I visited a robot-fighting team this week. They want a heavyweight combat robot for their own bouts: a horizontal spinning disc at the front, driven by a petrol engine, and four driven wheels. They need one a year.

They own the engine. It is a fan-cooled 94 cc two-stroke of 4.85 kW, held at 8,000 rpm, and runs in any position. Its mounting face has a 100 mm spigot and four M8 threads on a 128 mm circle; the shaft is 16 mm.

What they asked for:
- Class limit at the scales: 99.8 kg.
- It travels on a 2.2 by 1.0 m trailer bed.
- The weapon stores at least 20 kJ, reaches at least 200 mm ahead of the body and strikes below 120 mm, where wheels and lower frames are.
- At least 4 m/s. In a shoving match the wheels must spin, not stall; take a grip of 0.9.
- The drive runs on 24 V, as their chargers do, and may draw 3,000 W for a full three-minute bout.
- It will hit arena walls flat out and must drive on.
- The back is closed down to the floor over at least 650 mm, so that wedges cannot get under it.

Arena rules: if the radio signal is lost, drive and engine stop and the weapon is at rest within 60 s. One switch, worked from outside, stops everything. The weapon is locked mechanically in the pits. Fuel is walled off from the engine and the electrics.

Between bouts they must be able to change a wheel without taking off any covers.

We build it in our welding and machine shop. Dies and injection moulds are out for a single machine, and a welded frame of this size comes out true to 2 or 3 mm only.

The designer's answer:

## What the bout does to the machine

- **Wall.** I plan for 4.6 m/s and 99 kg. Stopped in 50 mm, that is 4.6²/(2 × 0.05) = 212 m/s², or 22 g: 21 kN on the frame, and 22 g on everything inside it.
- **Shove.** 0.9 × 99 × 9.81 = 874 N. On 264 mm tyres that is 437 × 0.132 = 58 N m a side.
- **Weapon.** 20 kJ at 2,000 rpm (209 rad/s) needs 0.91 kg m².

## Layout

The disc lies in a slot through a pointed nose, on a shaft held above and below. The engine stands behind it, then the drive motors, electrics and batteries. The wheels run between inner and side rails, so a side blow meets a rail first.

| Choice | Taken | Rejected | Why it loses |
|---|---|---|---|
| Weapon drive | Crank upright, one belt | Crank level, right-angle gears | Gears pass every hit to the crank; a belt slips |
| Disc | 12.7 mm aluminium, 10.4 kg | The same in steel | 29.1 kg; the robot would weigh 118 kg |
| Frame | Tube 50 × 160 × 3 | Solid plate of equal mass, 7.65 mm thick | About 96 times less stiff against a side blow |
| Wheel reduction, 9:1 | Spur gears 4.5:1, chain 2:1 | One chain from 12 teeth | Needs 108 teeth, 437 mm across; the tyre is 264 mm |

## A disc that keeps its teeth

The disc gives ½ × 10.4 × 0.305² = 0.48 kg m². Two steel teeth of about 2.7 kg, with a radius of gyration near 0.305 m, give 0.50. With bushes, bolts and pulley the rotor has about 1.03 kg m², or 23 kJ.

With its bushes and pin, each tooth pulls 2.9 × 0.30 × 209² = 38 kN. Bolts alone should not carry that and the hits, so two shear bushes are pressed into each tooth, and their heads sit in blind seats in the disc. Their heads bear 2 × 34 × 5.5 mm × 500 MPa = 187 kN before the disc yields. With bolts and pin I estimate 220 kN at the tip, still to be tested.

The teeth hang under the disc and strike between 82 and 100 mm. Their tips sweep a 380 mm radius, 230 mm past the nose.

## Engine to disc

The pulleys measure 40 and 167 mm over their crests. The belt's cord runs about 1.2 mm outside them, so the ratio is 4:1 and 8,000 rpm becomes 2,000. The engine's 5.8 N m arrives as about 22 N m. Spin-up takes at best 1.03 × 209/22 = 10 s.

A centrifugal clutch lets the engine idle. Its one-way bearing makes a dead engine brake the disc. A sprung idler keeps the belt tight.

The shaft is 35 mm at hub and pulley and turns in two four-bolt flange bearings. They bolt to 15 mm plates welded into the nose.

## Drive

| Each side | Needed | Available |
|---|---|---|
| Speed | 4 m/s | 3,000 rpm/9 = 333 rpm, 4.6 m/s |
| Shove | 58 N m | 77 N m at the controller's limit |
| Chain pull | 77/0.0487 m = 1.6 kN | about 6.7 kN breaking load (ANSI 41) |
| Pinion tooth, root stress | 704 N/(12 × 1.5 × 0.31) = 126 MPa, about 200 with the root's notch | about 430 MPa, case-hardened steel |

One 1,190 W motor a side drives the rear wheel, and a second chain links the front one. Each hub turns on two 6005 bearings on a fixed eccentric axle. Turning the axle moves the wheel 7 mm and sets the chains. With bolt and cap drawn from outside and the chains opened, the wheel drops out downward, its sprockets through a notch in the floor.

## Stopping, fuel and wiring

Two 12.8 V, 10 Ah batteries feed a 250 A fuse, a key-worked main switch and a two-channel controller, through 25 mm² cable. Motor leads pass the bulkhead in grommets. A failsafe board holds a relay and a fuel valve open only while the radio signal is good. Otherwise the relay grounds the ignition and the valve shuts. The controller goes to neutral by itself.

The 0.5 l tank stands in a drained box in the left wheel well. A braided hose leads through the valve to the carburettor.

Bare on the inner rail, the valve would bring fuel into the engine bay. On the rail's other side only 58 mm separate it from the tank's box: valve and barb would take 40 and leave 18 for a hose that needs 24 to turn. So the valve sits in the bay under a milled cover, sealed to the rail, that drains through it into the wheel well. From the cover to the carburettor the hose wears a fire sleeve.

A 12 mm pin through deck, nose rail and disc locks the weapon. A spring plunger holds the pin in.

## Pieces for a run of one

| Pieces | Material | Process | What it asks of the shape |
|---|---|---|---|
| Rails, gussets | 6061-T6 tube | Sawn, milled, welded | Mitres; mounting holes drilled after welding |
| Inner rails, bulkheads, bearing plates | 6061-T6 plate | Laser-cut, drilled, welded | Flat parts; windows save mass |
| Disc | 7075-T6 | Laser-cut oversize, then milled | Rim, bore and hub holes in one set-up |
| Deck, floor, skirt | 7075-T6 sheet | Laser-cut | Flat; edges broken |
| Teeth | 42CrMo4 | Laser-cut, drilled, tip hardened, holes ground | One thickness, 18 mm |
| Shafts, disc hub, bushes | 42CrMo4 | Turned | Bearing and centring faces concentric |
| Gears | 16MnCr5 | Hobbed, case-hardened | Bores ground afterwards |
| Reducer cases, covers | 6061-T6 | Milled | Bores and dowel holes in one set-up |
| Wheel hubs, axles | 6061-T6, 7075-T6 | Turned | Round, few diameters |
| Tray, bridge, heat shield | 5052-H32 | Laser-cut; the last two bent | 2 mm inner bend radius |
| Cowl | Polycarbonate | Formed hot over one raised tool | Leaning sides, round edges |
| Air duct | PA12 | Powder-printed | No tool |

The weldment's 2 to 3 mm error is why the holes for deck, floor, cowl, hinge and bearings are drilled in a jig afterwards.

Bought, besides the team's own engine and small items: clutch, carburettor, silencer, belt, tensioner, bearings, chains, small sprockets, tyres, rims, motors, batteries, controller, radio, throttle servo, switches, fuses, tank, valve, hinge and fasteners.

## Order of assembly

1. Weld and drill the frame; fit nuts, screens, lower bearing and floor.
2. Lower in reducers, batteries, electronics tray and engine.
3. Slide the disc into the slot, bring in the pulley, loop on the belt and drop the shaft through.
4. Fit deck, tail pipe, switches, upper bearing and cowl.
5. Lift in the wheels from below; close the chains; add tank and skirt.

## Check against the brief

| Target | Verdict |
|---|---|
| 99.8 kg | To be weighed: 99.2 kg estimated, 99.6 kg with fuel; if the last 0.2 kg is used up, the floor must be lightened |
| 2.2 × 1.0 m | Met: 1.87 m with the skirt swung level, 0.87 m over the axle bolts |
| 20 kJ | Met by calculation: 23 kJ |
| 200 mm reach, strike below 120 mm | Met: 230 mm; 82 to 100 mm |
| 4 m/s | Met at rated motor speed: 4.6 m/s |
| Wheels spin in a shove | Met by calculation: 77 against 58 N m; for how long is open, see below |
| 24 V, 3,000 W, three minutes | Met: 150 of 256 Wh; the team must say whether its chargers suit LiFePO4 at 29.2 V |
| Wall, flat out | Missed disc first, see below; otherwise to be tested |
| Back closed over 650 mm | Met: the skirt's lip is straight over about 724 mm between its rounded corners |
| At rest in 60 s | To be tested: 1.03 × 209/4 N m = 54 s on engine drag alone; about 35 s expected with air drag. A lost belt takes the engine's drag away, so a brake on the disc itself must be worked out |
| Signal loss stops drive and engine | To be tested: the controller acts by itself, relay and fuel valve through the failsafe board |
| One switch, weapon lock | Lock met: 22 N m/0.25 m = 88 N bends the pin with 11 MPa; it yields at 205. Switch to be tested: it cuts drive, relay and valve together; after it the disc runs down as above |
| Fuel walled off | Met: the tank stands in its box and the valve under its cover; the hose from there to the carburettor runs in a fire sleeve |
| Wheel change with covers on | Met: the sprockets, 104 mm across, pass the floor's 116 mm notch |
| The team's engine fits | Met: its plate has a 100.4 mm bore and four holes on 128 mm, the clutch a 16 mm bore |

A wall met disc first loads the lower shaft bearing, the nearer one, beyond its static rating of about 11 kN. Its races may dent; the team should carry spares. That is no cure: the teeth strike 26 mm above this bearing's middle and 122 mm below the upper one's, so it takes 21 × 122/148 = 17 kN from the stop alone. It must give way to a self-aligning roller bearing of the same 62 mm outside diameter, rated at about 60 kN static, in a sealed housing of our own that makes the whole no heavier than the present unit. Still to be worked out are the spinning disc's own blow, which comes on top and may ask for more than 60 kN, that housing and its seals, a lower journal of 30 mm instead of 31.75, and a hold for the inner ring that still lets the shaft be drawn.

Trade-offs I accept:
- A new belt means drawing the weapon shaft.
- The centre of mass lies an estimated 86 mm behind the front axle, so the rear wheels carry only about 17 % of the weight.
- The tyres stand 69 mm above the deck, open to blows from above.
Still open:
- Only 9 mm separates the tooth tips from the guard wall ahead of the engine, 6 mm after weld error. How far shaft and nose give under a hit must be calculated; if it is more, the wall moves back.
- Both motors at the controller's limit draw 320 A, more than the fuse holds for long. Even spinning wheels take 232 A, above the controller's lasting 160 A and the batteries' 200 A; their makers must say how long they bear it.

The model below has neither the stronger bearing nor the disc's brake yet, and that holds up its release.

design.py (build123d, millimetres) builds the pieces and their assembly, and ends with product, the parts list, where each made piece names the folder of its shop programs. Its other words: bodies: what moves as one, the first standing still; joins: how the copies of a body hold; joints: a tree, each at 0 in the pose drawn; holds_by: the pair that keeps a setting, or hand, or load; loops: pins that close a linkage; couples: gears, screws, belts and cables; followers: pushed along until they touch; rolls: how it runs on the floor; cables: drawn only; order: each copy with the way it comes from, and how far; show: about six seconds of the product at work; comes_out: pulls right out; along: threaded on before the wire is fixed; yearly: how many are made in a year; spec: the ratings, loads, sizes and flows of such a product; drives: what moves each axis; tools: tool points with their payload. Part 1 of 4:

FILE: design.py
"""Heavyweight combat robot with an engine-driven horizontal disc and four driven wheels."""

from functools import cache
from math import acos, asin, atan2, cos, degrees, hypot, pi, radians, sin, sqrt, tan

from build123d import *

# The origin lies on the floor under the weapon shaft; the nose points to -y; "right" is +x.

UP = (Align.CENTER, Align.CENTER, Align.MIN)
DOWN = (Align.CENTER, Align.CENTER, Align.MAX)
SIDES = (1, -1)
CLEAR = {3: 3.4, 4: 4.5, 5: 5.5, 6: 6.6, 8: 9, 10: 11, 12: 13}  # clearance holes
PITCH = {3: 0.5, 4: 0.7, 5: 0.8, 6: 1, 8: 1.25, 10: 1.5, 12: 1.75}
M3_DEPTH, M5_DEPTH, M6_DEPTH = 9, 13, 16  # blind threads
LEAD_IN = 0.5  # chamfer on shaft ends and bores
EDGE_BREAK = 0.4  # chamfer on cut edges that a hand meets
SLIP = 0.04  # taken off a shaft that is pushed home by hand
PILOT_PLAY = 0.1  # taken off a spigot in a milled bore
PRESS = 0.02  # the press fit of a bearing or dowel
END_PLAY = 0.3  # along a pair of bearings, so that tolerances do not preload them
SKIN_HOLE = 7  # for M6, where a laser-cut sheet meets the weldment

# ---- Frame: rectangular aluminium tube, mitred and welded
TUBE_W, TUBE_H = 50, 160
TUBE_WALL, TUBE_R = 3, 0.5  # wall and outer corners as extruded
FRAME_Z = 32
FRAME_TOP = FRAME_Z + TUBE_H
HALF_WIDTH, NOSE_Y, REAR_Y = 425, -150, 1222
NOSE_ANGLE = 45
SHOULDER_Y = NOSE_Y + HALF_WIDTH / tan(radians(NOSE_ANGLE))
NOSE_LENGTH = HALF_WIDTH / sin(radians(NOSE_ANGLE))
SIDE_LENGTH = REAR_Y - SHOULDER_Y
GUSSET_LENGTH = 110
SLOT_LOW, SLOT_HIGH, SLOT_LENGTH = 31, 100, 487  # the disc's slot, from the tube's underside and from the point
SLOT_R_LOW, SLOT_R_HIGH, SLOT_STEP_R = 32, 20, 11
SLOT_STEP, SLOT_STEP_LENGTH = 6, 70
NOTCH_FROM, NOTCH_TO = 322, 400  # passes the heads of the tooth bolts
INNER_WALL_MORE = 14  # slot and notch run further in the inner wall, which teeth and bolts pass further along
RELIEF_LENGTH = 255  # inner walls cut away for pulley and bearing plates
BRACE_T, BRACE_L = 6, 170  # bars that back the outer walls ahead of the pulley
PLATE_T, PLATE_BORE = 15, 50  # bearing plates
PLATE_WINDOW = [(60, -52, 8), (146, 34, 6), (130, 50, 8), (60, 50, 8)]
PANEL_SCREW_Y = (335, 405, 1018, 1088)  # spare screws
RIVET_NUT = {4: (6, 7, 10), 6: (9, 10, 14), 8: (11, 12, 18)}  # shank, head and length of thin-head blind rivet nuts

# Inner rails and bulkheads
INNER_X, INNER_T = 225, 12
INNER_MID, INNER_OUT = INNER_X + INNER_T / 2, INNER_X + INNER_T
INNER_FRONT = NOSE_Y + INNER_X + TUBE_W * sqrt(2)
INNER_REAR = REAR_Y - TUBE_W
INNER_SLOT_END, INNER_SLOT_HIGH = 322, 108
INNER_WINDOWS = [(338, 382, 56, 138), (716, 810, 50, 168), (842, 902, 50, 176), (958, 1156, 56, 176)]  # y0, y1, z0, z1
AIR_WINDOW = {1: (452, 600, 50, 138), -1: (452, 534, 50, 138)}  # the left one leaves a seat for the fuel valve's cover
GUARD_Y, GUARD_T, GUARD_H = 389, 4, 96
BULKHEAD_Y, BULKHEAD_T = 821, 10
BULKHEAD_WINDOWS = [(-210, -77), (-63, 63), (77, 210)]
BULKHEAD_SCREW_X = (-55, 0, 55)
GROMMET_HOLE, GROMMET_BORE, GROMMET_Z = 28, 22, 168
GROMMET_X = (-150, -80, 80)
SCREEN_T, SCREEN_EDGE = 1, 7  # clear sheet over the windows round the electrics
RAIL_SCREEN_Y, RAIL_SCREEN_Z, AERIAL_AT, AERIAL_HOLE = (843, 930, 1157), (49, 179), (1120, 110), 6
BULKHEAD_SCREEN_X, BULKHEAD_SCREEN_Z = (-211, -70, 70, 211), (44, 144)

# Deck and floor
DECK_T = 3
DECK_TOP = FRAME_TOP + DECK_T
DECK_HALF = 250
DECK_EAR = [(HALF_WIDTH, 322, 20), (374, 322, 8), (374, 284, 8), (296, 274, 60), (DECK_HALF, 306, 30)]  # x, y, radius
SCREW_PITCH, SCREW_EDGE, SCREW_COUNT = 52.5, 16, 11
LAST_SCREW = (HALF_WIDTH - 22, SHOULDER_Y + 20)  # each row ends on the side rail
BAY_PROW_Y, BAY_STEP_Y, BAY_HALF, BAY_REAR_Y = 112, 730, 208, 1164  # the deck's opening: engine, reducers, tray and batteries lift out
FLOOR_T = 2
FLOOR_Z = FRAME_Z - FLOOR_T
FLOOR_ROW = (2, 4, 7, 10)  # which of the deck's screw places the floor repeats
FLOOR_RAIL_Y = (350, 505, 660, 800, 1005, 1140)
FLOOR_REAR_X = (-200, -70, 70, 200)
WHEEL_NOTCH = 116  # at each axle: the wheel drops out downward with its sprockets
GRILLE, GRILLE_PITCH, GRILLE_COUNT = (84, 10), 15, 6  # outlet of the engine's cooling air
DRAINS, DRAIN_D = [(-195, 584), (-110, 530)], 10  # under fuel valve and carburettor
SKID_D, SKID_H, SKID_R, SKID_RECESS, SKID_SCREW_SEAT = 30, 16, 8, 12, 6

# ---- Cowl
COWL_T, COWL_R, COWL_FOOT_R = 2.8, 28, 5
COWL_PROW_Y, COWL_HALF = 72, 212
COWL_CHEEK_LEAN, COWL_SIDE_LEAN = 13, 7.5
COWL_TAPER_Y, COWL_TAPER = 700, 6  # behind this the sides draw in
COWL_RIDGE = [(120, 144), (338, 247), (478, 260), (1165, 0)]  # y and height over the deck: brow, roof, tail
FLANGE_PROW_Y, FLANGE_PROW_W = 42, 44
COWL_SCREWS_FRONT = [(x * s, x + FLANGE_PROW_Y + 14) for s in SIDES for x in (56, 200)]
COWL_SIDE_SCREW_Y = 785
COWL_SCREWS_REAR = [(x, REAR_Y - TUBE_W / 2) for x in (-207, -70, 70, 207)]
PORT_Y, PORT_Z, PORT_HOLE = 406, 232, 53
PORT_RIM_D, PORT_RIM_T, PORT_BORE, PORT_GLUE = 58, 1, 50, 0.2  # the bright ring round the tail pipe
STARTER_HOLE = 48
KEY_HOLE = 22  # over switches, lamp and charging socket
COWL_HOLE = 8  # lets the cowl grow with heat

# ---- Weapon
DISC_D, DISC_T, DISC_TOP, DISC_EDGE = 610, 12.7, 113, 2
DISC_Z = DISC_TOP - DISC_T
TOOTH_T = 18
TOOTH_ANGLE = -47
TOOTH_TIP_R = 380
TOOTH_BOLTS = [(260, -9), (290, 33)]  # radius, degrees behind the tip
TOOTH_PIN, TOOTH_PIN_D, TOOTH_PIN_PRESS = (287, 16), 12, 0.03
TOOTH_BUSHES, BUSH_LOBE_R = [(268, -1), (266, 26)], 24
BUSH_D, BUSH_BORE, BUSH_HEAD_D, BUSH_HEAD_H, BUSH_ROOM = 28, 16, 34, 6, 0.5
LOCK_X, LOCK_Y, LOCK_D, LOCK_NECK, LOCK_HOLE, LOCK_GRIP = 224, 112, 12, 9.5, 12.5, 38
LOCK_PASS = 15  # in deck and disc, which are not drilled with the rail
# A guide in each arm of the nose rail keeps the lock pin upright; in the lower one a sprung ball drops into the pin's groove
GUIDE, GUIDE_FUNNEL = (30, 43.5, 25), 20
GUIDES_Z = (FRAME_Z + TUBE_WALL, FRAME_Z + SLOT_HIGH + SLOT_STEP)
DETENT_Z, DETENT_DEPTH, DETENT_FLOOR = 48, 1, 2
PLUNGER_D, PLUNGER_L, PLUNGER_PASS, BALL_D, BALL_TRAVEL, BALL_PRELOAD = 8, 16, 10, 4.5, 1.5, 0.2
BALANCE_D, BALANCE_DEPTH = 20, 5.1  # offsets the disc's lock hole
UNIT_SIDE, UNIT_BOLTS, UNIT_FLANGE, UNIT_BOSS, UNIT_H = 108, 83, 13, 31, 40.2  # flange bearing UCF206-20
UNIT_RING, UNIT_RING_Z, UNIT_SET_Z, UNIT_HOLE, JOURNAL_D = 44.5, 2.1, 35, 12, 31.75
UNIT_SET_ANGLES = (-30, -150)
SHAFT_TOP = 252
# Hub, key and pulley
LOWER_UNIT_Z = FRAME_Z + PLATE_T
SHIM = (45, 32, 1)  # DIN 988; its thickness is picked to suit the welded nose
SHAFT_Z, SEAT_Z, SEAT_TOP = LOWER_UNIT_Z + UNIT_RING_Z, LOWER_UNIT_Z + UNIT_H, DECK_TOP + UNIT_RING_Z - SHIM[2]
SEAT_D, KEY_W, KEY_H, KEY_SEAT, KEY_L, KEY_Z = 35, 10, 8, 5, 70, 127  # DIN 6885 key 10 x 8
KEYWAY_TO = SEAT_D / 2 + 3.3
HUB_PILOT, HUB_CIRCLE, HUB_BOLTS, HUB_D, HUB_T, HUB_TOP = 60, 100, 6, 124, 12, 122
HUB_LIP_D, HUB_LIP = 54, 2  # centres the disc on the lower bearing while the shaft is out
PULLEY_DOWEL, PULLEY_DOWEL_CIRCLE, PULLEY_DOWEL_OUT, PULLEY_DOWEL_HOLE = (6, 12), 48, 5, 6.2  # they hold the pulley's keyway over the hub's
PULLEY_D, PULLEY_W, PULLEY_BOSS, PULLEY_TOP, PULLEY_FLANGE = 167, 29, 60, 166, (3, 2)  # the flanges' height and thickness
PULLEY_SPOKES, SPOKE_W, SPOKE_R = 5, 14, (38, 74)
RIBS, RIB_PITCH, RIB_ANGLE, RIB_CREST, RIB_ROOT = 10, 2.34, 40, 0.3, 0.5  # PJ grooves, ISO 9982
BELT_Z, BELT_BACK, BELT_RIB = 146, 2, 1.8
PULLEY_Z = BELT_Z - PULLEY_W / 2

# ---- Engine and its mount
CRANK_Y, ENGINE_Z = 428, 182
CLUTCH_PULLEY_D, CLUTCH_D, CLUTCH_Z, CLUTCH_TOP, PTO_D = 40, 88, 128, 184, 16
ENGINE_PILOT, ENGINE_RECESS, ENGINE_CIRCLE, ENGINE_PLATE_T = 100, 5, 128, 6
# The tensioner keeps 180 N in the slack run and takes up 22 mm of belt; the slots of the engine plate add 28
TENSIONER_AT, TENSIONER_ANGLE, TENSIONER_ARM, TENSIONER_LUG, IDLER_D, IDLER_W = (88, 415), 230, 100, (6, 20), 50, 28
# The fan blows through the cylinder's shroud, the engine plate and the air duct, and out under the robot
AIR_Y, AIR_HOLE, DUCT, DUCT_WALL, DUCT_GAP, DUCT_BOSS, DUCT_SCREW = 547, (88, 82), (90, 96), 2, 2, (12, 8), (53, 30)
PORTS_Y, PORTS_Z, PORTS_X = 90, 55, 60  # inlet and exhaust faces, from the crank and the mounting face
PORT_SCREW = 20
MOUNT_X, MOUNT_Y, MOUNT_TRAVEL = 190, (345, 545), 14
BRACKET_W, BRACKET_H, BRACKET_T, BRACKET_L = 60, 40, 6, 40
BRACKET_Z = ENGINE_Z - ENGINE_PLATE_T
SILENCER_X, OUTLET_X, OUTLET_DEPTH, PIPE_THREAD, PIPE_THREAD_L = (78, 158), 166, 30, 24, 28
PIPE_D, PIPE_BORE, PIPE_END = 28, 19, 228
PIPE_FLATS, PIPE_FLAT_Z, PIPE_FLAT_L = 24, 18, 12
SHIELD_X, SHIELD_H, SHIELD_FOOT, SHIELD_ROOF, SHIELD_L, SHIELD_Y, SHIELD_T, SHIELD_HOLE = 172, 102, 26, 72, 150, 17, 1.5, 38
SHIELD_SCREW, SHIELD_TAIL, SHIELD_RELIEF = (17, 55), 42, 4  # wall and roof run on behind the foot, past the silencer's end
CARB_L, THROTTLE_X, THROTTLE_Z, THROTTLE_ARM, THROTTLE_LINK, THROTTLE_RANGE = 48, -90, 78, 20, 80, 75
ARM_T, LINK_T, LINK_PIN = 3, 2, 5
SERVO_L, SERVO_W, SERVO_HOLES, SERVO_OFFSET, SERVO_TAB_Z = 40, 20, (48, 10), 10, 64  # standard servo case
SERVO_Y = PORTS_Y - THROTTLE_LINK - SERVO_OFFSET
SERVO_MOUNT_L, SERVO_MOUNT_Y, SERVO_MOUNT_SCREW, SERVO_LEAD_Z, SERVO_LEAD_ROOM = 70, 7, 18, 42, 16
STRAP_T, STRAP_W, STRAP_FOOT, STRAP_SCREW, STRAP_R = 1.5, 20, 22, 7, 2

# ---- Fuel. The tank stands in the left wheel well, walled off from engine and electrics, and vents and drains to the open air
TANK, TANK_Y, TANK_Z, TANK_CAP = (73, 153, 64), 660, 82, (34, 18)
TANK_BOX, TANK_FLOOR_T, TANK_LID_T, TANK_EAR, TANK_NOTCH = (80, 160), 2, 3, (22, 6, 7), 20  # an ear's width, and its screw's distance from box and edge
TANK_X = TUBE_W - HALF_WIDTH + TANK_BOX[0] / 2
HOSE_Z, OUTLET_Y, OUTLET_L, BARB_D = 112, 602, 14, 3  # the hose crosses the well between the two runs of the chain
VALVE_Y, VALVE_SIDE, VALVE_COIL, VALVE_BARB, VALVE_SCREW, VALVE_PASS = 584, 24, 32, 16, 18, 16
VALVE_ROOM, VALVE_ROOM_X, VALVE_ROOM_R, VALVE_WALL = (57.5, 28, 26.5), -16.25, 3, 2  # the hollow of the valve's cover
VALVE_DRAIN = (-28, -11, 5)  # from the valve, at the hollow's lowest place; diameter

# ---- Wheels
TYRE_D, TYRE_W, TREAD_W, RIM_D, BEAD_D = 264, 90, 80, 101.6, 99  # 4.10/3.50-4
TREAD_COUNT, TREAD_DEPTH, TREAD_GROOVES = 54, 4.5, (-24, -8, 8, 24)
RIM_W, RIM_LIP_D, RIM_T, RIM_CIRCLE = 64, 122, 2, 76
TYRE_X, AXLE_Z, FRONT_Y = 320, TYRE_D / 2, 422
CHAIN_PITCH, CHAIN_ROLLER, CHAIN_INSIDE, CHAIN_PLATE, CHAIN_HIGH = 12.7, 7.77, 6.35, 2.5, 9.8  # roller chain ANSI 41
LINK_RUN, DRIVE_RUN = 40, 20  # pitches in one straight run
BACK_Y = FRONT_Y + LINK_RUN * CHAIN_PITCH
LINK_X, DRIVE_X = 246.5, 262
AXLE_CAP_D, AXLE_CAP_T = 44, 3
# Hubs, axles and sprockets
WHEEL_TEETH, SMALL_TEETH, SPROCKET_T, SPROCKET_CIRCLE = 24, 12, 5.7, 72  # tooth width to ASME B29.1 for chain 41
BARREL_D, BARREL_BORE, BARREL_X, BARREL_L = 56, 42, 239, 122
SPROCKET_FLANGE_D, SPROCKET_FLANGE_T, RIM_FLANGE_D, RIM_FLANGE_T = 84, 10, 92, 12
WHEEL_BEARING = (25, 47, 12, 32)  # 6005: bore, outside, width, inner ring
TOOTH_LEAD = 1.5  # chamfer that leads a sprocket's tooth between the chain's plates
ECCENTRIC = 3.5
AXLE_END, AXLE_COLLAR, AXLE_FLATS, AXLE_FLAT_L, AXLE_BORE = 374, 31, 22, 9, 12.2
CIRCLIP = (23.9, 1.2, 3)  # DIN 471 for 25: groove, thickness, width
CAP_BODY_D, CAP_RECESS = 30, (19, 6.5)
NUT_D, NUT_PRESS, NUT_FLANGE = 20, 0.05, (28, 5)
AXLE_HOLE_Z = AXLE_Z + ECCENTRIC

# ---- Reducers; z runs outward from the case's open face
MODULE, PINION_TEETH, GEAR_TEETH, BACKLASH = 1.5, 18, 81, 0.08
GEAR_CENTRES = MODULE * (PINION_TEETH + GEAR_TEETH) / 2
CASE_R, POCKET_R, CASE_T, POCKET_DEPTH, COVER_T = (77, 55), (65, 40), 36, 24, 6
CASE_X, REDUCER_Z = INNER_X - COVER_T, FRAME_Z + TUBE_H / 2
COVER_BOSS_D, COVER_BOSS_H, COVER_HOLE = 58, 16, 36
INNER_BEARING, OUTER_BEARING = (15, 32, 9, 20.4), (20, 42, 12, 27)  # 6002 and 6004
GEAR_W, GEAR_Z, GEAR_HUB_D, GEAR_HUB_L, GEAR_HOLES = 12, -15, 38, 6, (6, 74, 27)
PINION_W, PINION_HUB_D, PINION_HUB_L = 14, 22, 12
OUTPUT_D, COLLAR_D, OUTPUT_KEY, OUTPUT_KEY_L, OUTPUT_KEY_SEAT, OUTPUT_KEYWAY_TO = 20, 26, 6, 16, 3.5, 12.8  # DIN 6885 key 6 x 6
SMALL_HUB_D, SMALL_L = 34, 22
SMALL_Z = DRIVE_X - SPROCKET_T / 2 - CASE_X
OUTPUT_KEY_Z = (GEAR_Z + (GEAR_W - GEAR_HUB_L) / 2, SMALL_Z + SMALL_L / 2)
MOTOR_D, MOTOR_L, MOTOR_PILOT, MOTOR_CIRCLE, MOTOR_SHAFT = 102, 150, 40, 65, 11
MOTOR_KEY, MOTOR_KEY_L, MOTOR_KEY_SEAT, MOTOR_KEYWAY_TO = 4, 22, 2.5, 7.3  # DIN 6885 key 4 x 4
MOTOR_STUD_X = (68, 92)
KEYWAY_R = HUB_ROOT_R = 0.5  # inside corners of the hardened wheels
CLAMP_X, CLAMP_T, CLAMP_WALL, CLAMP_FOOT, CLAMP_SCREW, CLAMP_EAR = 50, 12, 9, 64, 22, 68

# ---- Electrics
BATTERY, BATTERY_X, BATTERY_Y, BATTERY_POLE = (138, 86, 101), 85, 1114, (50, -28)
CRADLE_T, POST_D, POST_X, BAR_Y, BAR_W, BAR_T, PAD_T, PAD_SQUEEZE = 6, 16, (-170, 0, 170), 1126, 30, 6, 6, 2
BAR_Z = FRAME_Z + BATTERY[2] + PAD_T - PAD_SQUEEZE
TRAY_L, TRAY_W, TRAY_T, TRAY_Y, BUFFER_D, BUFFER_H = 410, 200, 2, 948, 20, 15
TRAY_TOP = FRAME_Z + BUFFER_H + TRAY_T
BUFFERS = [(x, TRAY_Y + y) for x in (-190, 190) for y in (-86, 86)]
CONTROLLER, CONTROLLER_Y, CONTROLLER_HOLES = (160, 110, 48), 945, (86, 40)
CONTROLLER_STUD_X, CONTROLLER_STUD_Y = (-60, -36, -12, 12, 36, 60), -38
FUSE_AT, FUSE_HOLES, FUSE_STUDS = (150, 960), 48, 25
SMALL_FUSE, SMALL_FUSE_Y, SMALL_FUSE_HOLES, SMALL_FUSE_TABS, CHARGE_FUSE_X = (40, 16, 22), 1026, 27, 12, 72
RECEIVER, RECEIVER_AT = (55, 38, 18), (-140, 900)
TIES, TIE_SLOT, TIE_SPAN = [(-103, 872), (-103, 932), (-70, 1020), (112, 935)], (7, 3), 9  # slots for cable ties
BOARD, BOARD_AT, BOARD_HOLES, STANDOFF_H = (84, 60, 1.6), (-150, 990), (38, 26), 10
BRIDGE_W, BRIDGE_T, BRIDGE_FOOT_Y, BRIDGE_RISER_Y, PANEL_DROP, PANEL_END = 180, 2, 816, 838, 18, 28
SWITCH_X, SWITCH_Y, SWITCH_SCREW = (60, 12, -26, -64), 900, 16  # main switch, receiver switch, lamp, charging socket

# ---- Rear skirt
HINGE_L, HINGE_T, KNUCKLE_D, HINGE_PIN, KNUCKLES, FIXED_LEAF, MOVING_LEAF = 800, 2, 9, 5, 16, 52, 38
HINGE_Y, HINGE_Z = REAR_Y + KNUCKLE_D / 2, 190
HINGE_SCREW_X, HINGE_SCREW_Z = (-360, -216, -72, 72, 216, 360), 148
SKIRT_L, SKIRT_FROM, SKIRT_TO, SKIRT_T, SKIRT_SCREW = 820, 10, 260, 2, 26
STOP_D, STOP_L = 16, 34  # on the outer hinge screws; they keep the skirt from folding under when the robot is lifted

STREAMER_W, STREAMER_X, STREAMER_T = 76, 210, 0.6
EYELET, EYELET_Y, EYELET_Z = (14, 5, 2.8), 88, 200
STREAMER_PATH = [(125, 202), (60, 201), (15, 196), (-80, 169), (-190, 139), (-285, 107), (-345, 42), (-385, 8), (-440, 0.7)]

# ---- Worked out from the above
WHEEL_PITCH_R, SMALL_PITCH_R = (CHAIN_PITCH / 2 / sin(pi / teeth) for teeth in (WHEEL_TEETH, SMALL_TEETH))
WHEEL_WRAP, SMALL_WRAP = 13, 5  # pitches of the drive chain on each sprocket
WHEEL_LEAVE, SMALL_LEAVE = pi - pi * WHEEL_WRAP / WHEEL_TEETH, pi * SMALL_WRAP / SMALL_TEETH
DRIVE_CENTRES = (sqrt((DRIVE_RUN * CHAIN_PITCH) ** 2 - (WHEEL_PITCH_R * sin(WHEEL_LEAVE) - SMALL_PITCH_R * sin(SMALL_LEAVE)) ** 2)
                 + WHEEL_PITCH_R * cos(WHEEL_LEAVE) - SMALL_PITCH_R * cos(SMALL_LEAVE))
DRIVE_SLOPE = degrees(asin((AXLE_Z - REDUCER_Z) / DRIVE_CENTRES))
WHEEL_PHASE = DRIVE_SLOPE - 180 / WHEEL_TEETH
REDUCER_Y = BACK_Y - DRIVE_CENTRES * cos(radians(DRIVE_SLOPE))
MOTOR_Y = REDUCER_Y + GEAR_CENTRES
SKIRT_ANGLE = degrees(asin(HINGE_Z / hypot(SKIRT_TO, KNUCKLE_D / 2)) + atan2(KNUCKLE_D / 2, SKIRT_TO))
TANK_BOX_Z, TANK_BOX_H = TANK_Z - PAD_T + PAD_SQUEEZE, TANK[2] + PAD_T - PAD_SQUEEZE
WHEELS = [(side, y) for side in SIDES for y in (FRONT_Y, BACK_Y)]


# ================================================================ Shared geometry

def polar(r, angle):
    return r * cos(radians(angle)), r * sin(radians(angle))


def bolt_circle(d, count, start=0):
    return [polar(d / 2, start + 360 * k / count) for k in range(count)]


def corners(x, y):
    return [(x * a, y * b) for a in SIDES for b in SIDES]


def nose_point(along, inward, side=1):
    """A place on the nose: so far along a nose rail from the point, and so far in from its outer face."""
    c, s = cos(radians(NOSE_ANGLE)), sin(radians(NOSE_ANGLE))
    return side * (along * s - inward * c), NOSE_Y + along * c + inward * s


def screw_along(k):
    return SCREW_EDGE + k * SCREW_PITCH


def nose_screws(row):
    return [nose_point(screw_along(k), SCREW_EDGE, s) for k in row for s in SIDES[:2 if k else 1]]


def rounded(points):
    """A face through corners (x, y) or (x, y, radius)."""
    with BuildSketch(mode=Mode.PRIVATE) as outline:
        Polygon(*[p[:2] for p in points], align=None)
        for x, y, *radius in points:
            if radius and radius[0]:
                fillet(outline.vertices().sort_by_distance((x, y, 0))[0], radius[0])
    face = outline.sketch.face()
    return face if face.normal_at().Z > 0 else -face


def both_sides(points):
    """The right half of an outline, completed by its mirror image."""
    return points + [(-x, *rest) for x, *rest in reversed(points) if x]


def turned(profile):
    """Corners (radius, z) revolved about z."""
    return Solid.revolve(Plane.XZ * rounded(profile), 360, Axis.Z)


def drilled(d, depth, at, way=(0, 0, -1), point=True):
    """What a drill takes out, with its 118 degree point."""
    tip = d / 2 / tan(radians(59)) if point else 0
    profile = [(0, 0), (d / 2, 0), (d / 2, depth), (0, depth + tip)]
    return Plane(at, z_dir=way) * turned(profile)


def tapped(d, depth, at, way=(0, 0, -1)):
    """A blind thread, with three pitches of drilled hole under it."""
    core, deep = d - PITCH[d], depth + 3 * PITCH[d]
    profile = [(0, 0), (d / 2, 0), (d / 2, depth), (core / 2, depth), (core / 2, deep), (0, deep + core / 2 / tan(radians(59)))]
    return Plane(at, z_dir=way) * turned(profile)


def rivet_nut_hole(at, way=(0, 0, -1), size=6, wall=TUBE_WALL):
    r, head = RIVET_NUT[size][0] / 2, RIVET_NUT[size][1] / 2
    return Plane(at, z_dir=way) * turned([(0, 0), (head, 0), (r, head - r), (r, wall + 1), (0, wall + 1)])


def ring(outside, bore, length, edge=0.0):
    """A plain sleeve standing on z = 0, its edges broken."""
    with BuildPart() as sleeve:
        Cylinder(outside / 2, length, align=UP)
        Hole(bore / 2)
        if edge:
            chamfer(sleeve.edges().filter_by(GeomType.CIRCLE), edge)
    return sleeve.part


def lead_in(d, at, way=(0, 0, -1)):
    """The chamfer at the mouth of a bore."""
    return Plane(at, z_dir=way) * turned([(0, 0), (d / 2 + LEAD_IN, 0), (d / 2, LEAD_IN), (0, LEAD_IN)])


def two_circle_hull(radii, centres):
    """The outline round a circle at the origin and a smaller one on +x."""
    (big, small), angle = radii, degrees(acos((radii[0] - radii[1]) / centres))
    (bx, by), (sx, sy) = polar(big, angle), polar(small, angle)
    with BuildSketch(mode=Mode.PRIVATE) as hull:
        with BuildLine():
            ThreePointArc((bx, by), (-big, 0), (bx, -by))
            Line((bx, -by), (centres + sx, -sy))
            ThreePointArc((centres + sx, -sy), (centres + small, 0), (centres + sx, sy))
            Line((centres + sx, sy), (bx, by))
        make_face()
    return hull.sketch.face()


def keyway(width, to, z, length, corner=0):
    """The broached way in a bore, on +x."""
    return Solid.extrude(Plane.XY.offset(z) * rounded([(0, -width / 2), (to, -width / 2, corner), (to, width / 2, corner), (0, width / 2)]), (0, 0, length))


def keyseat(width, length, floor, z):
    """The milled seat of a round-ended key in a shaft along z, on +x."""
    with BuildSketch(Plane((floor, 0, z), x_dir=(0, 0, 1), z_dir=(1, 0, 0)), mode=Mode.PRIVATE) as seat:
        SlotOverall(length, width)
    return Solid.extrude(seat.sketch.face(), (width, 0, 0))


# ================================================================ Frame

def mitred_tube(length, start, end):
    """Frame tube along x; y runs in from the outer face, z up from the underside."""
    with BuildPart() as tube:
        with BuildSketch(Plane.YZ):
            with Locations((TUBE_W / 2, TUBE_H / 2)):
                RectangleRounded(TUBE_W, TUBE_H, TUBE_R)
                Rectangle(TUBE_W - 2 * TUBE_WALL, TUBE_H - 2 * TUBE_WALL, mode=Mode.SUBTRACT)
        extrude(amount=length)
        with BuildSketch():
            Polygon((0, 0), (length, 0), (length - TUBE_W * tan(radians(end)), TUBE_W), (TUBE_W * tan(radians(start)), TUBE_W), align=None)
        extrude(amount=TUBE_H, mode=Mode.INTERSECT)
    return tube.part


def frame_rail(length, start, end):
    """The tips of its mitres are broken: they make the frame's outer corners."""
    with BuildPart() as rail:
        add(mitred_tube(length, start, end))
        for x, way in ((EDGE_BREAK, 1), (length - EDGE_BREAK, -1)):
            split(bisect_by=Plane((x, 0, 0), z_dir=(way, 1, 0)))
    return rail.part


def nose_slot(more):
    """The disc's slot as seen on the nose rail's face, open at the point."""
    low, high = SLOT_HIGH - SLOT_STEP, SLOT_HIGH + SLOT_STEP
    r, run, length, notch = SLOT_STEP_R, 10, SLOT_LENGTH + more, NOTCH_TO + more
    return rounded([(-30, SLOT_LOW), (length, SLOT_LOW, SLOT_R_LOW), (length, SLOT_HIGH, SLOT_R_HIGH),
                    (notch, SLOT_HIGH), (notch - run, high, r), (NOTCH_FROM + run, high, r), (NOTCH_FROM, SLOT_HIGH),
                    (SLOT_STEP_LENGTH + run, SLOT_HIGH, r), (SLOT_STEP_LENGTH, low), (-30, low)])


RAIL_ROW = [k for k in range(SCREW_COUNT) if screw_along(k) > RELIEF_LENGTH]
PLATE_ROW = [k for k in range(SCREW_COUNT) if k not in RAIL_ROW]
LOCK_ALONG, LOCK_INWARD = (LOCK_Y - NOSE_Y + LOCK_X) / sqrt(2), (LOCK_Y - NOSE_Y - LOCK_X) / sqrt(2)


def nose_rail(side):
    with BuildPart() as rail:
        add(frame_rail(NOSE_LENGTH, NOSE_ANGLE, NOSE_ANGLE / 2))
        for inward, more in ((0, 0), (TUBE_W - TUBE_WALL, INNER_WALL_MORE)):
            with BuildSketch(Plane.XZ.offset(-inward)):
                add(nose_slot(more))
            extrude(amount=-TUBE_WALL, mode=Mode.SUBTRACT)
        outer_face = rail.faces().filter_by(Plane.XZ).sort_by(Axis.Y)[0]
        chamfer(outer_face.edges().filter_by_position(Axis.Z, SLOT_LOW - 1, SLOT_HIGH + SLOT_STEP + 1).filter_by_position(Axis.X, 1, SLOT_LENGTH + 1), EDGE_BREAK)
        with Locations((0, TUBE_WALL, 0)):
            Box(RELIEF_LENGTH, TUBE_W, TUBE_H, align=Align.MIN, mode=Mode.SUBTRACT)
        for k in RAIL_ROW:
            add(rivet_nut_hole((screw_along(k), SCREW_EDGE, TUBE_H)), mode=Mode.SUBTRACT)
            if k in FLOOR_ROW:
                add(rivet_nut_hole((screw_along(k), SCREW_EDGE, 0), (0, 0, 1)), mode=Mode.SUBTRACT)
        if side > 0:
            with Locations((LOCK_ALONG, LOCK_INWARD, TUBE_H)):
                Hole(LOCK_HOLE / 2)
            add(drilled(PLUNGER_PASS, 2 * TUBE_WALL, (LOCK_ALONG, TUBE_W, DETENT_Z - FRAME_Z), (0, -1, 0)), mode=Mode.SUBTRACT)
        else:
            mirror(about=Plane.XZ, mode=Mode.REPLACE)
    return rail.part


def make_right_nose_rail():
    return nose_rail(1)


def make_left_nose_rail():
    return nose_rail(-1)


BRACE_H = TUBE_H - SLOT_HIGH - PLATE_T


def make_nose_brace():
    """Along x, mitred at the point; turned over, it serves the other side."""
    with BuildPart() as brace:
        with BuildSketch():
            Polygon((0, 0), (BRACE_L, 0), (BRACE_L, BRACE_T), (BRACE_T, BRACE_T), align=None)
        extrude(amount=BRACE_H / 2, both=True)
    return brace.part


GUIDE_FROM, GUIDE_DETENT = TUBE_WALL - LOCK_INWARD, DETENT_Z - GUIDES_Z[0]


def make_upper_pin_guide():
    """About the lock pin; y runs across the rail, from its outer wall."""
    with BuildPart() as guide:
        with Locations((0, GUIDE_FROM + GUIDE[1] / 2)):
            Box(*GUIDE, align=UP)
        with Locations((0, 0, GUIDE[2])):
            CounterSinkHole(LOCK_HOLE / 2, GUIDE_FUNNEL / 2, counter_sink_angle=90)
    return guide.part


def make_lower_pin_guide():
    with BuildPart() as guide:
        add(make_upper_pin_guide())
        add(drilled(PLUNGER_D, GUIDE_FROM + GUIDE[1], (0, GUIDE_FROM + GUIDE[1], GUIDE_DETENT), (0, -1, 0)), mode=Mode.SUBTRACT)
    return guide.part


def side_rail(side):
    with BuildPart() as rail:
        add(frame_rail(SIDE_LENGTH, NOSE_ANGLE / 2, 45))
        for y in (FRONT_Y, BACK_Y):
            at = (y - SHOULDER_Y, 0, AXLE_HOLE_Z - FRAME_Z)
            add([drilled(CAP_BODY_D, TUBE_W, at, (0, 1, 0)), lead_in(CAP_BODY_D, at, (0, 1, 0))], mode=Mode.SUBTRACT)
        add([rivet_nut_hole((y - SHOULDER_Y, TUBE_W / 2, TUBE_H), size=4) for y in PANEL_SCREW_Y], mode=Mode.SUBTRACT)
        add(rivet_nut_hole((LAST_SCREW[1] - SHOULDER_Y, HALF_WIDTH - LAST_SCREW[0], TUBE_H)), mode=Mode.SUBTRACT)
        if side < 0:
            mirror(about=Plane.XZ, mode=Mode.REPLACE)
    return rail.part


def make_right_side_rail():
    return side_rail(1)


def make_left_side_rail():
    return side_rail(-1)


def make_rear_rail():
    with BuildPart() as rail:
        add(frame_rail(2 * HALF_WIDTH, 45, 45))
        for x, _ in COWL_SCREWS_REAR:
            add(rivet_nut_hole((HALF_WIDTH + x, TUBE_W / 2, TUBE_H)), mode=Mode.SUBTRACT)
        for x in FLOOR_REAR_X:
            add(rivet_nut_hole((HALF_WIDTH + x, TUBE_W / 2, 0), (0, 0, 1)), mode=Mode.SUBTRACT)
        for x in HINGE_SCREW_X:
            add(rivet_nut_hole((HALF_WIDTH + x, 0, HINGE_SCREW_Z - FRAME_Z), (0, 1, 0)), mode=Mode.SUBTRACT)
    return rail.part


def make_corner_gusset():
    with BuildPart() as gusset:
        add(mitred_tube(GUSSET_LENGTH, 45, 45))
    return gusset.part


CASE_BOLTS = [polar((CASE_R[0] + POCKET_R[0]) / 2, a) for a in (75, 150, -150, -75)]
CASE_DOWELS = [polar((CASE_R[0] + POCKET_R[0]) / 2, a) for a in (110, -110)]
COVER_SCREWS = [(-(CASE_R[0] + POCKET_R[0]) / 2, 0)] + [(GEAR_CENTRES + x, y) for x, y in (polar((CASE_R[1] + POCKET_R[1]) / 2, a) for a in (45, -45))]
MOTOR_BOLTS = bolt_circle(MOTOR_CIRCLE, 4, 45)


def on_inner_rail(y, z):
    return y - INNER_FRONT, z - FRAME_Z


RAIL_BORES = [(on_inner_rail(FRONT_Y, AXLE_HOLE_Z), NUT_D), (on_inner_rail(REDUCER_Y, REDUCER_Z), COVER_BOSS_D), (on_inner_rail(BACK_Y, AXLE_HOLE_Z), NUT_D)]
RAIL_SCREEN_SCREWS = [(y, z) for y in RAIL_SCREEN_Y for z in RAIL_SCREEN_Z]
BULKHEAD_SCREEN_SCREWS = [(x, z) for x in BULKHEAD_SCREEN_X for z in BULKHEAD_SCREEN_Z]
VALVE_SCREWS = [(VALVE_Y, HOSE_Z + s * VALVE_SCREW) for s in SIDES]


def rail_threads(side):
    """Place and size of each thread through an inner rail."""
    return ([(on_inner_rail(REDUCER_Y + y, REDUCER_Z + z), 6) for y, z in CASE_BOLTS]
            + [(on_inner_rail(y, z), 4) for y, z in RAIL_SCREEN_SCREWS + VALVE_SCREWS * (side < 0)])


def inner_rail_outline(side):
    """A fork at the front lets the teeth through; the windows ahead of the bulkhead let the engine's cooling air in."""
    length, fork = INNER_REAR - INNER_FRONT, INNER_SLOT_END - INNER_FRONT
    with BuildSketch(mode=Mode.PRIVATE) as outline:
        add(rounded([(0, 0), (length, 0), (length, TUBE_H), (0, TUBE_H), (0, INNER_SLOT_HIGH), (fork, INNER_SLOT_HIGH, 20), (fork, SLOT_LOW, 12), (0, SLOT_LOW)]))
        for y0, y1, z0, z1 in [*INNER_WINDOWS, AIR_WINDOW[side]]:
            with Locations(on_inner_rail((y0 + y1) / 2, (z0 + z1) / 2)):
                RectangleRounded(y1 - y0, z1 - z0, 18, mode=Mode.SUBTRACT)
        if side < 0:
            with Locations(on_inner_rail(VALVE_Y, HOSE_Z)):
                Circle(VALVE_PASS / 2, mode=Mode.SUBTRACT)
            with Locations(on_inner_rail(VALVE_Y + VALVE_DRAIN[0], HOSE_Z + VALVE_DRAIN[1])):
                Circle(VALVE_DRAIN[2] / 2, mode=Mode.SUBTRACT)
    return outline.sketch.face()


def inner_rail(side):
    """Along x; y runs in from the wheel side, z up."""
    with BuildPart() as rail:
        with BuildSketch(Plane.XZ):
            add(inner_rail_outline(side))
            for place, d in RAIL_BORES + rail_threads(side):
                with Locations(place):
                    Circle(d / 2, mode=Mode.SUBTRACT)
        extrude(amount=-INNER_T)
        add([lead_in(d, (x, INNER_T, z), (0, -1, 0)) for (x, z), d in RAIL_BORES], mode=Mode.SUBTRACT)
        split(bisect_by=Plane((INNER_T, 0, 0), z_dir=(1, 1, 0)))
        add(tapped(6, M6_DEPTH, (COWL_SIDE_SCREW_Y - INNER_FRONT, INNER_T / 2, TUBE_H)), mode=Mode.SUBTRACT)
        add([tapped(6, M6_DEPTH, (y - INNER_FRONT, INNER_T / 2, 0), (0, 0, 1)) for y in FLOOR_RAIL_Y], mode=Mode.SUBTRACT)
        if side < 0:
            mirror(about=Plane.XZ, mode=Mode.REPLACE)
    return rail.part


def make_right_inner_rail():
    return inner_rail(1)


def make_left_inner_rail():
    return inner_rail(-1)


def make_guard_bulkhead():
    with BuildPart() as guard:
        with Locations((0, GUARD_H / 2)):
            Box(2 * INNER_X, GUARD_H, GUARD_T, align=UP)
    return guard.part


def make_bulkhead():
    with BuildPart() as bulkhead:
        with BuildSketch():
            with Locations((0, TUBE_H / 2)):
                Rectangle(2 * INNER_X, TUBE_H)
            for x0, x1 in BULKHEAD_WINDOWS:
                with Locations(((x0 + x1) / 2, 62)):
                    RectangleRounded(x1 - x0, 98, 16, mode=Mode.SUBTRACT)
            with Locations(*[(x, GROMMET_Z - FRAME_Z) for x in GROMMET_X]):
                Circle(GROMMET_HOLE / 2, mode=Mode.SUBTRACT)
            with Locations(*[(x, z - FRAME_Z) for x, z in BULKHEAD_SCREEN_SCREWS]):
                Circle(4 / 2, mode=Mode.SUBTRACT)
        extrude(amount=BULKHEAD_T)
        add([tapped(5, M5_DEPTH, (x, TUBE_H, BULKHEAD_T / 2), (0, -1, 0)) for x in BULKHEAD_SCREW_X], mode=Mode.SUBTRACT)
    return bulkhead.part


def screen(screws, *openings):
    """A sheet that reaches a little past its screws; openings are (place, diameter)."""
    (x0, y0), (x1, y1) = min(screws), max(screws)
    with BuildPart() as sheet:
        with BuildSketch():
            with Locations(((x0 + x1) / 2, (y0 + y1) / 2)):
                RectangleRounded(x1 - x0 + 2 * SCREEN_EDGE, y1 - y0 + 2 * SCREEN_EDGE, SCREEN_EDGE)
        extrude(amount=SCREEN_T)
        for place, d in [*[(place, CLEAR[4] + 0.5) for place in screws], *openings]:
            with Locations(place):
                Hole(d / 2)
    return sheet.part


def make_rail_screen():
    return screen(RAIL_SCREEN_SCREWS, ((BACK_Y, AXLE_HOLE_Z), NUT_FLANGE[0] + 2), (AERIAL_AT, AERIAL_HOLE))


def make_bulkhead_screen():
    return screen(BULKHEAD_SCREEN_SCREWS)


UNIT_HOLES = corners(UNIT_BOLTS / 2, UNIT_BOLTS / 2)


def make_bearing_plate():
    with BuildPart() as plate:
        with BuildSketch():
            add(rounded(both_sides([(0, NOSE_Y + TUBE_WALL * sqrt(2)), nose_point(RELIEF_LENGTH, TUBE_WALL), nose_point(RELIEF_LENGTH, TUBE_W)])))
            Circle(PLATE_BORE / 2, mode=Mode.SUBTRACT)
            for s in SIDES:
                add(rounded([(s * x, y, r) for x, y, r in PLATE_WINDOW]), mode=Mode.SUBTRACT)
        extrude(amount=PLATE_T)
        with Locations(*UNIT_HOLES):
            Hole(10 / 2)
        with Locations(*nose_screws(PLATE_ROW)):
            Hole(6 / 2)
    return plate.part


def make_engine_bracket():
    """Angle along y, its heel at the origin."""
    with BuildPart() as bracket:
        with BuildSketch(Plane.XZ):
            Polygon((0, 0), (BRACKET_W, 0), (BRACKET_W, BRACKET_T), (BRACKET_T, BRACKET_T), (BRACKET_T, BRACKET_H), (0, BRACKET_H), align=None)
        extrude(amount=BRACKET_L / 2, both=True)
        add(rivet_nut_hole((INNER_X - MOUNT_X, 0, 0), (0, 0, 1), 8, BRACKET_T), mode=Mode.SUBTRACT)
    return bracket.part


def skin_outline():
    return rounded(both_sides([(0, NOSE_Y, 10), (HALF_WIDTH, SHOULDER_Y, 30), *DECK_EAR, (DECK_HALF, REAR_Y, 15)]))


LAST_SCREWS = [(s * LAST_SCREW[0], LAST_SCREW[1]) for s in SIDES]
DECK_SCREWS = nose_screws(range(SCREW_COUNT)) + LAST_SCREWS
COWL_SCREWS = COWL_SCREWS_FRONT + [(s * INNER_MID, COWL_SIDE_SCREW_Y) for s in SIDES] + COWL_SCREWS_REAR
BULKHEAD_SCREWS = [(x, BULKHEAD_Y + BULKHEAD_T / 2) for x in BULKHEAD_SCREW_X]
CLINCH = {4: (5.4, 7.9), 5: (6.4, 8.7)}  # hole and body of self-clinching nuts
STANDOFF_D, PUSH_SWITCH_D, MAIN_KEY_D, INSERT = 4.2, 12, 14, (5, 4, 6)


def make_deck():
    with BuildPart() as deck:
        with BuildSketch():
            add(skin_outline())
            add(rounded(both_sides([(0, BAY_PROW_Y, 30), (INNER_X, BAY_PROW_Y + INNER_X, 30), (INNER_X, BAY_STEP_Y, 15),
                                    (BAY_HALF, BAY_STEP_Y + INNER_X - BAY_HALF, 15), (BAY_HALF, BAY_REAR_Y, 15)])), mode=Mode.SUBTRACT)
        extrude(amount=DECK_T)
        chamfer(deck.faces().filter_by(Plane.XY).edges(), EDGE_BREAK)
        for places, d in [(DECK_SCREWS + COWL_SCREWS[len(COWL_SCREWS_FRONT):], SKIN_HOLE), (UNIT_HOLES, UNIT_HOLE), ([(0, 0)], PLATE_BORE), ([(LOCK_X, LOCK_Y)], LOCK_PASS)]:
            with Locations(*places):
                Hole(d / 2)
        add([rivet_nut_hole((x, y, DECK_T)) for x, y in COWL_SCREWS_FRONT], mode=Mode.SUBTRACT)
    return deck.part


SKID_AT = nose_screws([0])[0]
FLOOR_REAR_SCREWS = [(x, REAR_Y - TUBE_W / 2) for x in FLOOR_REAR_X]
FLOOR_SCREWS = nose_screws(FLOOR_ROW) + [(s * INNER_MID, y) for s in SIDES for y in FLOOR_RAIL_Y] + FLOOR_REAR_SCREWS
CLAMP_SCREWS = [(x, MOTOR_Y + y) for x, y in corners(CLAMP_X, CLAMP_SCREW)]
POSTS = [(x, BAR_Y) for x in POST_X]
DUCT_SCREWS = [(x, AIR_Y + y) for x, y in corners(*DUCT_SCREW)]


def make_floor():
    with BuildPart() as floor:
        with BuildSketch():
            add(skin_outline())
            with Locations(*[(side * DECK_HALF, y) for side, y in WHEELS]):
                RectangleRounded(2 * (DECK_HALF - INNER_OUT) + 1, WHEEL_NOTCH, 8, mode=Mode.SUBTRACT)
            with Locations((0, AIR_Y)):
                with GridLocations(GRILLE_PITCH, 0, GRILLE_COUNT, 1):
                    SlotOverall(*GRILLE, rotation=90, mode=Mode.SUBTRACT)
        extrude(amount=FLOOR_T)
        chamfer(floor.faces().filter_by(Plane.XY).edges(), EDGE_BREAK)
        for places, d in [([SKID_AT, *FLOOR_SCREWS, *CLAMP_SCREWS, *POSTS, *BUFFERS], SKIN_HOLE), (DUCT_SCREWS, CLEAR[4]), (DRAINS, DRAIN_D)]:
            with Locations(*places):
                Hole(d / 2)
    return floor.part


def make_skid():
    with BuildPart() as skid:
        Cylinder(SKID_D / 2, SKID_H, align=UP)
        fillet(skid.edges().sort_by(Axis.Z)[-1], SKID_R)
        with Locations((0, 0, SKID_H)):
            CounterBoreHole(CLEAR[6] / 2, SKID_RECESS / 2, SKID_H - SKID_SCREW_SEAT)
    return skid.part


# ================================================================ Cowl

def cowl_facets():
    """The outer faces of the hump, each with its normal pointing out; z = 0 is the deck."""
    cheek, lean, taper = radians(COWL_CHEEK_LEAN), radians(COWL_SIDE_LEAN), radians(COWL_TAPER)
    facets = {}
    for s in SIDES:
        facets["cheek", s] = Plane((0, COWL_PROW_Y, 0), z_dir=(s * cos(cheek) / sqrt(2), -cos(cheek) / sqrt(2), sin(cheek)))
        facets["side", s] = Plane((s * COWL_HALF, 0, 0), z_dir=(s, 0, tan(lean)))
        facets["flank", s] = Plane((s * COWL_HALF, COWL_TAPER_Y, 0), z_dir=(s, tan(taper), tan(lean)))
    for name, (y0, z0), (y1, z1) in zip(("brow", "roof", "tail"), COWL_RIDGE, COWL_RIDGE[1:]):
        facets[name] = Plane((0, y0, z0), x_dir=(1, 0, 0), z_dir=(0, z0 - z1, y1 - y0))
    return facets


def on_facet(name, start, way):
    """Where a line meets a facet, as a plane on the outer skin."""
    facet, start, way = cowl_facets()[name], Vector(start), Vector(way)
    return Plane(start + way * ((facet.origin - start).dot(facet.z_dir) / way.dot(facet.z_dir)), z_dir=facet.z_dir)


COWL_PORTS = [(on_facet(("side", 1), (0, PORT_Y, PORT_Z - DECK_TOP), (1, 0, 0)), PORT_HOLE),
              (on_facet("roof", (0, CRANK_Y, 0), (0, 0, 1)), STARTER_HOLE),
              *[(on_facet("tail", (x, SWITCH_Y, 0), (0, 0, 1)), KEY_HOLE) for x in SWITCH_X]]


@cache
def cowl_solid(inset):
    """Hump and flange, filled: the outer skin at inset 0, the mould's face at one wall."""
    with BuildPart() as cowl:
        with Locations((0, 800, -60)):
            Box(600, 1800, 400, align=UP)
        for facet in cowl_facets().values():
            split(bisect_by=facet.offset(-COWL_R), keep=Keep.BOTTOM)
        offset(amount=COWL_R - inset, kind=Kind.ARC)
        split(bisect_by=Plane.XY.offset(-10))
        with Locations((0, (FLANGE_PROW_Y + REAR_Y) / 2, COWL_T - inset)):
            Box(2 * DECK_HALF + 60, REAR_Y - FLANGE_PROW_Y + 60, 20, align=DOWN)
        flange = cowl.faces().filter_by(Plane.XY).sort_by(Axis.Z)[-1]
        fillet(flange.inner_wires()[0].edges(), COWL_FOOT_R + inset)
    return cowl.part


def flange_outline():
    prow = FLANGE_PROW_W / 2
    return rounded(both_sides([(prow, FLANGE_PROW_Y + prow, 10), (DECK_HALF, FLANGE_PROW_Y + DECK_HALF, 70), (DECK_HALF, REAR_Y, 15)]))


def make_cowl():
    with BuildPart() as cowl:
        add(cowl_solid(0))
        add(cowl_solid(COWL_T), mode=Mode.SUBTRACT)
        with BuildSketch(Plane.XY.offset(-1)):
            add(flange_outline())
        extrude(amount=300, mode=Mode.INTERSECT)
        with Locations(*[(x, y, COWL_T) for x, y in COWL_SCREWS]):
            Hole(COWL_HOLE / 2, COWL_T + 1)
        for plane, d in COWL_PORTS:
            with Locations(plane):
                Hole(d / 2, 2 * COWL_T)
    return cowl.part


def port_ring_profile():
    """z = 0 is the cowl's outer skin."""
    bore, r, rim, end = PORT_BORE / 2, (PORT_HOLE - PORT_GLUE) / 2, PORT_RIM_D / 2, -COWL_T - 0.2
    return [(bore, end), (r - LEAD_IN, end), (r, end + LEAD_IN), (r, 0), (rim, 0), (rim, PORT_RIM_T), (bore, PORT_RIM_T)]


def make_port_ring():
    """It keeps the tail pipe's heat off the cut edge."""
    with BuildPart() as port_ring:
        add(turned(port_ring_profile()))
    return port_ring.part

# ================================================================ Weapon

def tooth_outline():
    """Tip on +x. The disc turns clockwise from above: the striking face looks to -y, and a ramp trails behind it."""
    rim = DISC_D / 2
    tip, root, toe, heel = (TOOTH_TIP_R, 0), polar(rim - 6, -6), polar(rim - 32, -14), polar(rim + 1, 38)
    inner_toe, inner_heel = polar(rim - 68, -14), polar(rim - 33, 38)
    with BuildSketch(mode=Mode.PRIVATE) as outline:
        with BuildLine():
            Polyline(inner_toe, toe, root, tip)
            ThreePointArc(tip, polar(rim + 39, 18), heel)
            Line(heel, inner_heel)
            ThreePointArc(inner_heel, polar(rim - 37, 12), inner_toe)
        make_face()
        for corner, radius in [(root, 20), (inner_toe, 6), (toe, 6), (heel, 6), (inner_heel, 6), (tip, 1)]:
            fillet(outline.vertices().sort_by_distance((*corner, 0))[0], radius)
        lobes = [Vector(*polar(*bush)) for bush in TOOTH_BUSHES]
        with Locations(*lobes):
            Circle(BUSH_LOBE_R)
        fillet([v for v in outline.vertices() if any(abs((Vector(v) - lobe).length - BUSH_LOBE_R) < 0.01 for lobe in lobes)], 10)
    return outline.sketch.face()


def make_tooth():
    with BuildPart() as tooth:
        extrude(tooth_outline(), TOOTH_T, dir=(0, 0, 1))
        with Locations(*[polar(*bolt) for bolt in TOOTH_BOLTS]):
            Hole(12 / 2)
        with Locations(polar(*TOOTH_PIN)):
            Hole((TOOTH_PIN_D - TOOTH_PIN_PRESS) / 2)
        with Locations(*[polar(*bush) for bush in TOOTH_BUSHES]):
            Hole((BUSH_D - TOOTH_PIN_PRESS) / 2)
    return tooth.part


def shear_bush_profile():
    """z = 0 is the tooth's upper face: the shank is pressed into the tooth, and the head is shut in a blind bore of the disc."""
    bore, r, head, end, c = BUSH_BORE / 2, BUSH_D / 2, BUSH_HEAD_D / 2, BUSH_ROOM - TOOTH_T, LEAD_IN
    return [(bore, end), (r - 1, end), (r, end + 1), (r, 0), (head, 0), (head, BUSH_HEAD_H - c), (head - c, BUSH_HEAD_H), (bore, BUSH_HEAD_H)]


def make_shear_bush():
    with BuildPart() as bush:
        add(turned(shear_bush_profile()))
    return bush.part


TEETH = (TOOTH_ANGLE, TOOTH_ANGLE + 180)
DISC_TOOTH_BOLTS = [polar(r, a + t) for t in TEETH for r, a in TOOTH_BOLTS]
DISC_TOOTH_PINS = [polar(TOOTH_PIN[0], TOOTH_PIN[1] + t) for t in TEETH]
DISC_BUSHES = [polar(r, a + t) for t in TEETH for r, a in TOOTH_BUSHES]
BUSH_SEAT = (BUSH_HEAD_D + PILOT_PLAY, BUSH_HEAD_H + BUSH_ROOM)
PULLEY_DOWELS = bolt_circle(PULLEY_DOWEL_CIRCLE, 2, 90)
HUB_HOLES = bolt_circle(HUB_CIRCLE, HUB_BOLTS, 30)


def make_disc():
    with BuildPart() as disc:
        Cylinder(DISC_D / 2, DISC_T, align=UP)
        chamfer(disc.edges().filter_by(GeomType.CIRCLE).sort_by(Axis.Z)[-1], DISC_EDGE)
        chamfer(disc.edges().filter_by(GeomType.CIRCLE).sort_by(Axis.Z)[0], EDGE_BREAK)
        for places, d in [([(0, 0)], HUB_PILOT), (HUB_HOLES, CLEAR[10]), (DISC_TOOTH_BOLTS, CLEAR[12]), (DISC_TOOTH_PINS, TOOTH_PIN_D), ([(LOCK_X, LOCK_Y)], LOCK_PASS)]:
            with Locations(*places):
                Hole(d / 2)
        add(lead_in(HUB_PILOT, (0, 0, 0), (0, 0, 1)), mode=Mode.SUBTRACT)
        add(drilled(BALANCE_D, BALANCE_DEPTH, (-LOCK_X, -LOCK_Y, 0), (0, 0, 1)), mode=Mode.SUBTRACT)
        add([drilled(*BUSH_SEAT, (x, y, 0), (0, 0, 1), False) for x, y in DISC_BUSHES], mode=Mode.SUBTRACT)
    return disc.part


def disc_hub_profile():
    bore, pilot, flange, top, c = SEAT_D / 2, (HUB_PILOT - PILOT_PLAY) / 2, DISC_Z - SEAT_Z, HUB_TOP - SEAT_Z, LEAD_IN
    under, socket, lip = flange - HUB_T, UNIT_RING / 2 + PILOT_PLAY, HUB_LIP_D / 2
    return [(socket + c, -HUB_LIP), (lip, -HUB_LIP), (lip, under), (HUB_D / 2, under), (HUB_D / 2, flange), (pilot, flange), (pilot, top - 1), (pilot - 1, top),
            (bore + c, top), (bore, top - c), (bore, c), (bore + c, 0), (socket, 0), (socket, c - HUB_LIP)]


def make_disc_hub():
    with BuildPart() as hub:
        add(turned(disc_hub_profile()))
        add(keyway(KEY_W, KEYWAY_TO, 0, HUB_TOP - SEAT_Z), mode=Mode.SUBTRACT)
        with Locations(*HUB_HOLES):
            Hole(10 / 2)
        add([drilled(PULLEY_DOWEL_HOLE, PULLEY_DOWEL_OUT + 1, (x, y, HUB_TOP - SEAT_Z)) for x, y in PULLEY_DOWELS], mode=Mode.SUBTRACT)
    return hub.part


SHAFT_L, SHAFT_PULL = SHAFT_TOP - SHAFT_Z, 20


def weapon_shaft_profile():
    journal, seat, c = (JOURNAL_D - SLIP / 2) / 2, (SEAT_D - SLIP) / 2, LEAD_IN
    low, high = SEAT_Z - SHAFT_Z, SEAT_TOP - SHAFT_Z
    return [(0, 0), (journal - 1, 0), (journal, 1), (journal, low), (seat - c, low), (seat, low + c), (seat, high - c), (seat - c, high),
            (journal, high), (journal, SHAFT_L - 1), (journal - 1, SHAFT_L), (0, SHAFT_L)]


def make_weapon_shaft():
    with BuildPart() as shaft:
        add(turned(weapon_shaft_profile()))
        add(keyseat(KEY_W, KEY_L, SEAT_D / 2 - KEY_SEAT, KEY_Z - SHAFT_Z), mode=Mode.SUBTRACT)
        add(tapped(12, SHAFT_PULL, (0, 0, SHAFT_L)), mode=Mode.SUBTRACT)  # for a puller
    return shaft.part


RIB_LEAN = tan(radians(RIB_ANGLE / 2))
GROOVE_DEPTH = (RIB_PITCH - RIB_CREST - RIB_ROOT) / 2 / RIB_LEAN
PULLEY_DOWEL_DEPTH = PULLEY_DOWEL[1] - PULLEY_DOWEL_OUT + 1


def ribs(r, middle, depth):
    """Profile corners of the belt's ribs or a pulley's grooves, sunk from that radius, in rising z."""
    half = (RIB_PITCH - RIB_CREST) / 2
    foot, centres = half - depth * RIB_LEAN, [middle + (k - (RIBS - 1) / 2) * RIB_PITCH for k in range(RIBS)]
    return [p for z in centres for p in [(r, z - half), (r - depth, z - foot), (r - depth, z + foot), (r, z + half)]]


def ribbed_rim(d, low):
    """Profile corners of a flanged pulley's rim, in rising z."""
    r, (high, t), top = d / 2, PULLEY_FLANGE, low + PULLEY_W
    return [(r + high, low), (r + high, low + t), (r, low + t), *ribs(r, low + PULLEY_W / 2, GROOVE_DEPTH), (r, top - t), (r + high, top - t), (r + high, top)]


def pulley_profile():
    bore, boss, c = SEAT_D / 2, PULLEY_BOSS / 2, LEAD_IN
    low, top = PULLEY_Z - HUB_TOP, PULLEY_TOP - HUB_TOP
    return [(bore + c, 0), (boss, 0), (boss, low), *ribbed_rim(PULLEY_D, low), (boss, low + PULLEY_W), (boss, top), (bore + c, top), (bore, top - c), (bore, c)]


def pulley_windows():
    with BuildSketch(mode=Mode.PRIVATE) as windows:
        Circle(SPOKE_R[1])
        Circle(SPOKE_R[0], mode=Mode.SUBTRACT)
        with PolarLocations(PULLEY_D / 4, PULLEY_SPOKES):
            Rectangle(PULLEY_D / 2, SPOKE_W, mode=Mode.SUBTRACT)
        fillet(windows.vertices(), 8)
    return windows.sketch


def make_weapon_pulley():
    with BuildPart() as pulley:
        add(turned(pulley_profile()))
        extrude(pulley_windows(), PULLEY_TOP - HUB_TOP, dir=(0, 0, 1), mode=Mode.SUBTRACT)
        add(keyway(KEY_W, KEYWAY_TO, 0, PULLEY_TOP - HUB_TOP), mode=Mode.SUBTRACT)
        add([drilled(PULLEY_DOWEL[0] - PRESS, PULLEY_DOWEL_DEPTH, (x, y, 0), (0, 0, 1)) for x, y in PULLEY_DOWELS], mode=Mode.SUBTRACT)
    return pulley.part


SHAFT_SPACER = (44, SEAT_D + 0.1, SEAT_TOP - PULLEY_TOP)


def make_shaft_spacer():
    return ring(*SHAFT_SPACER, LEAD_IN)
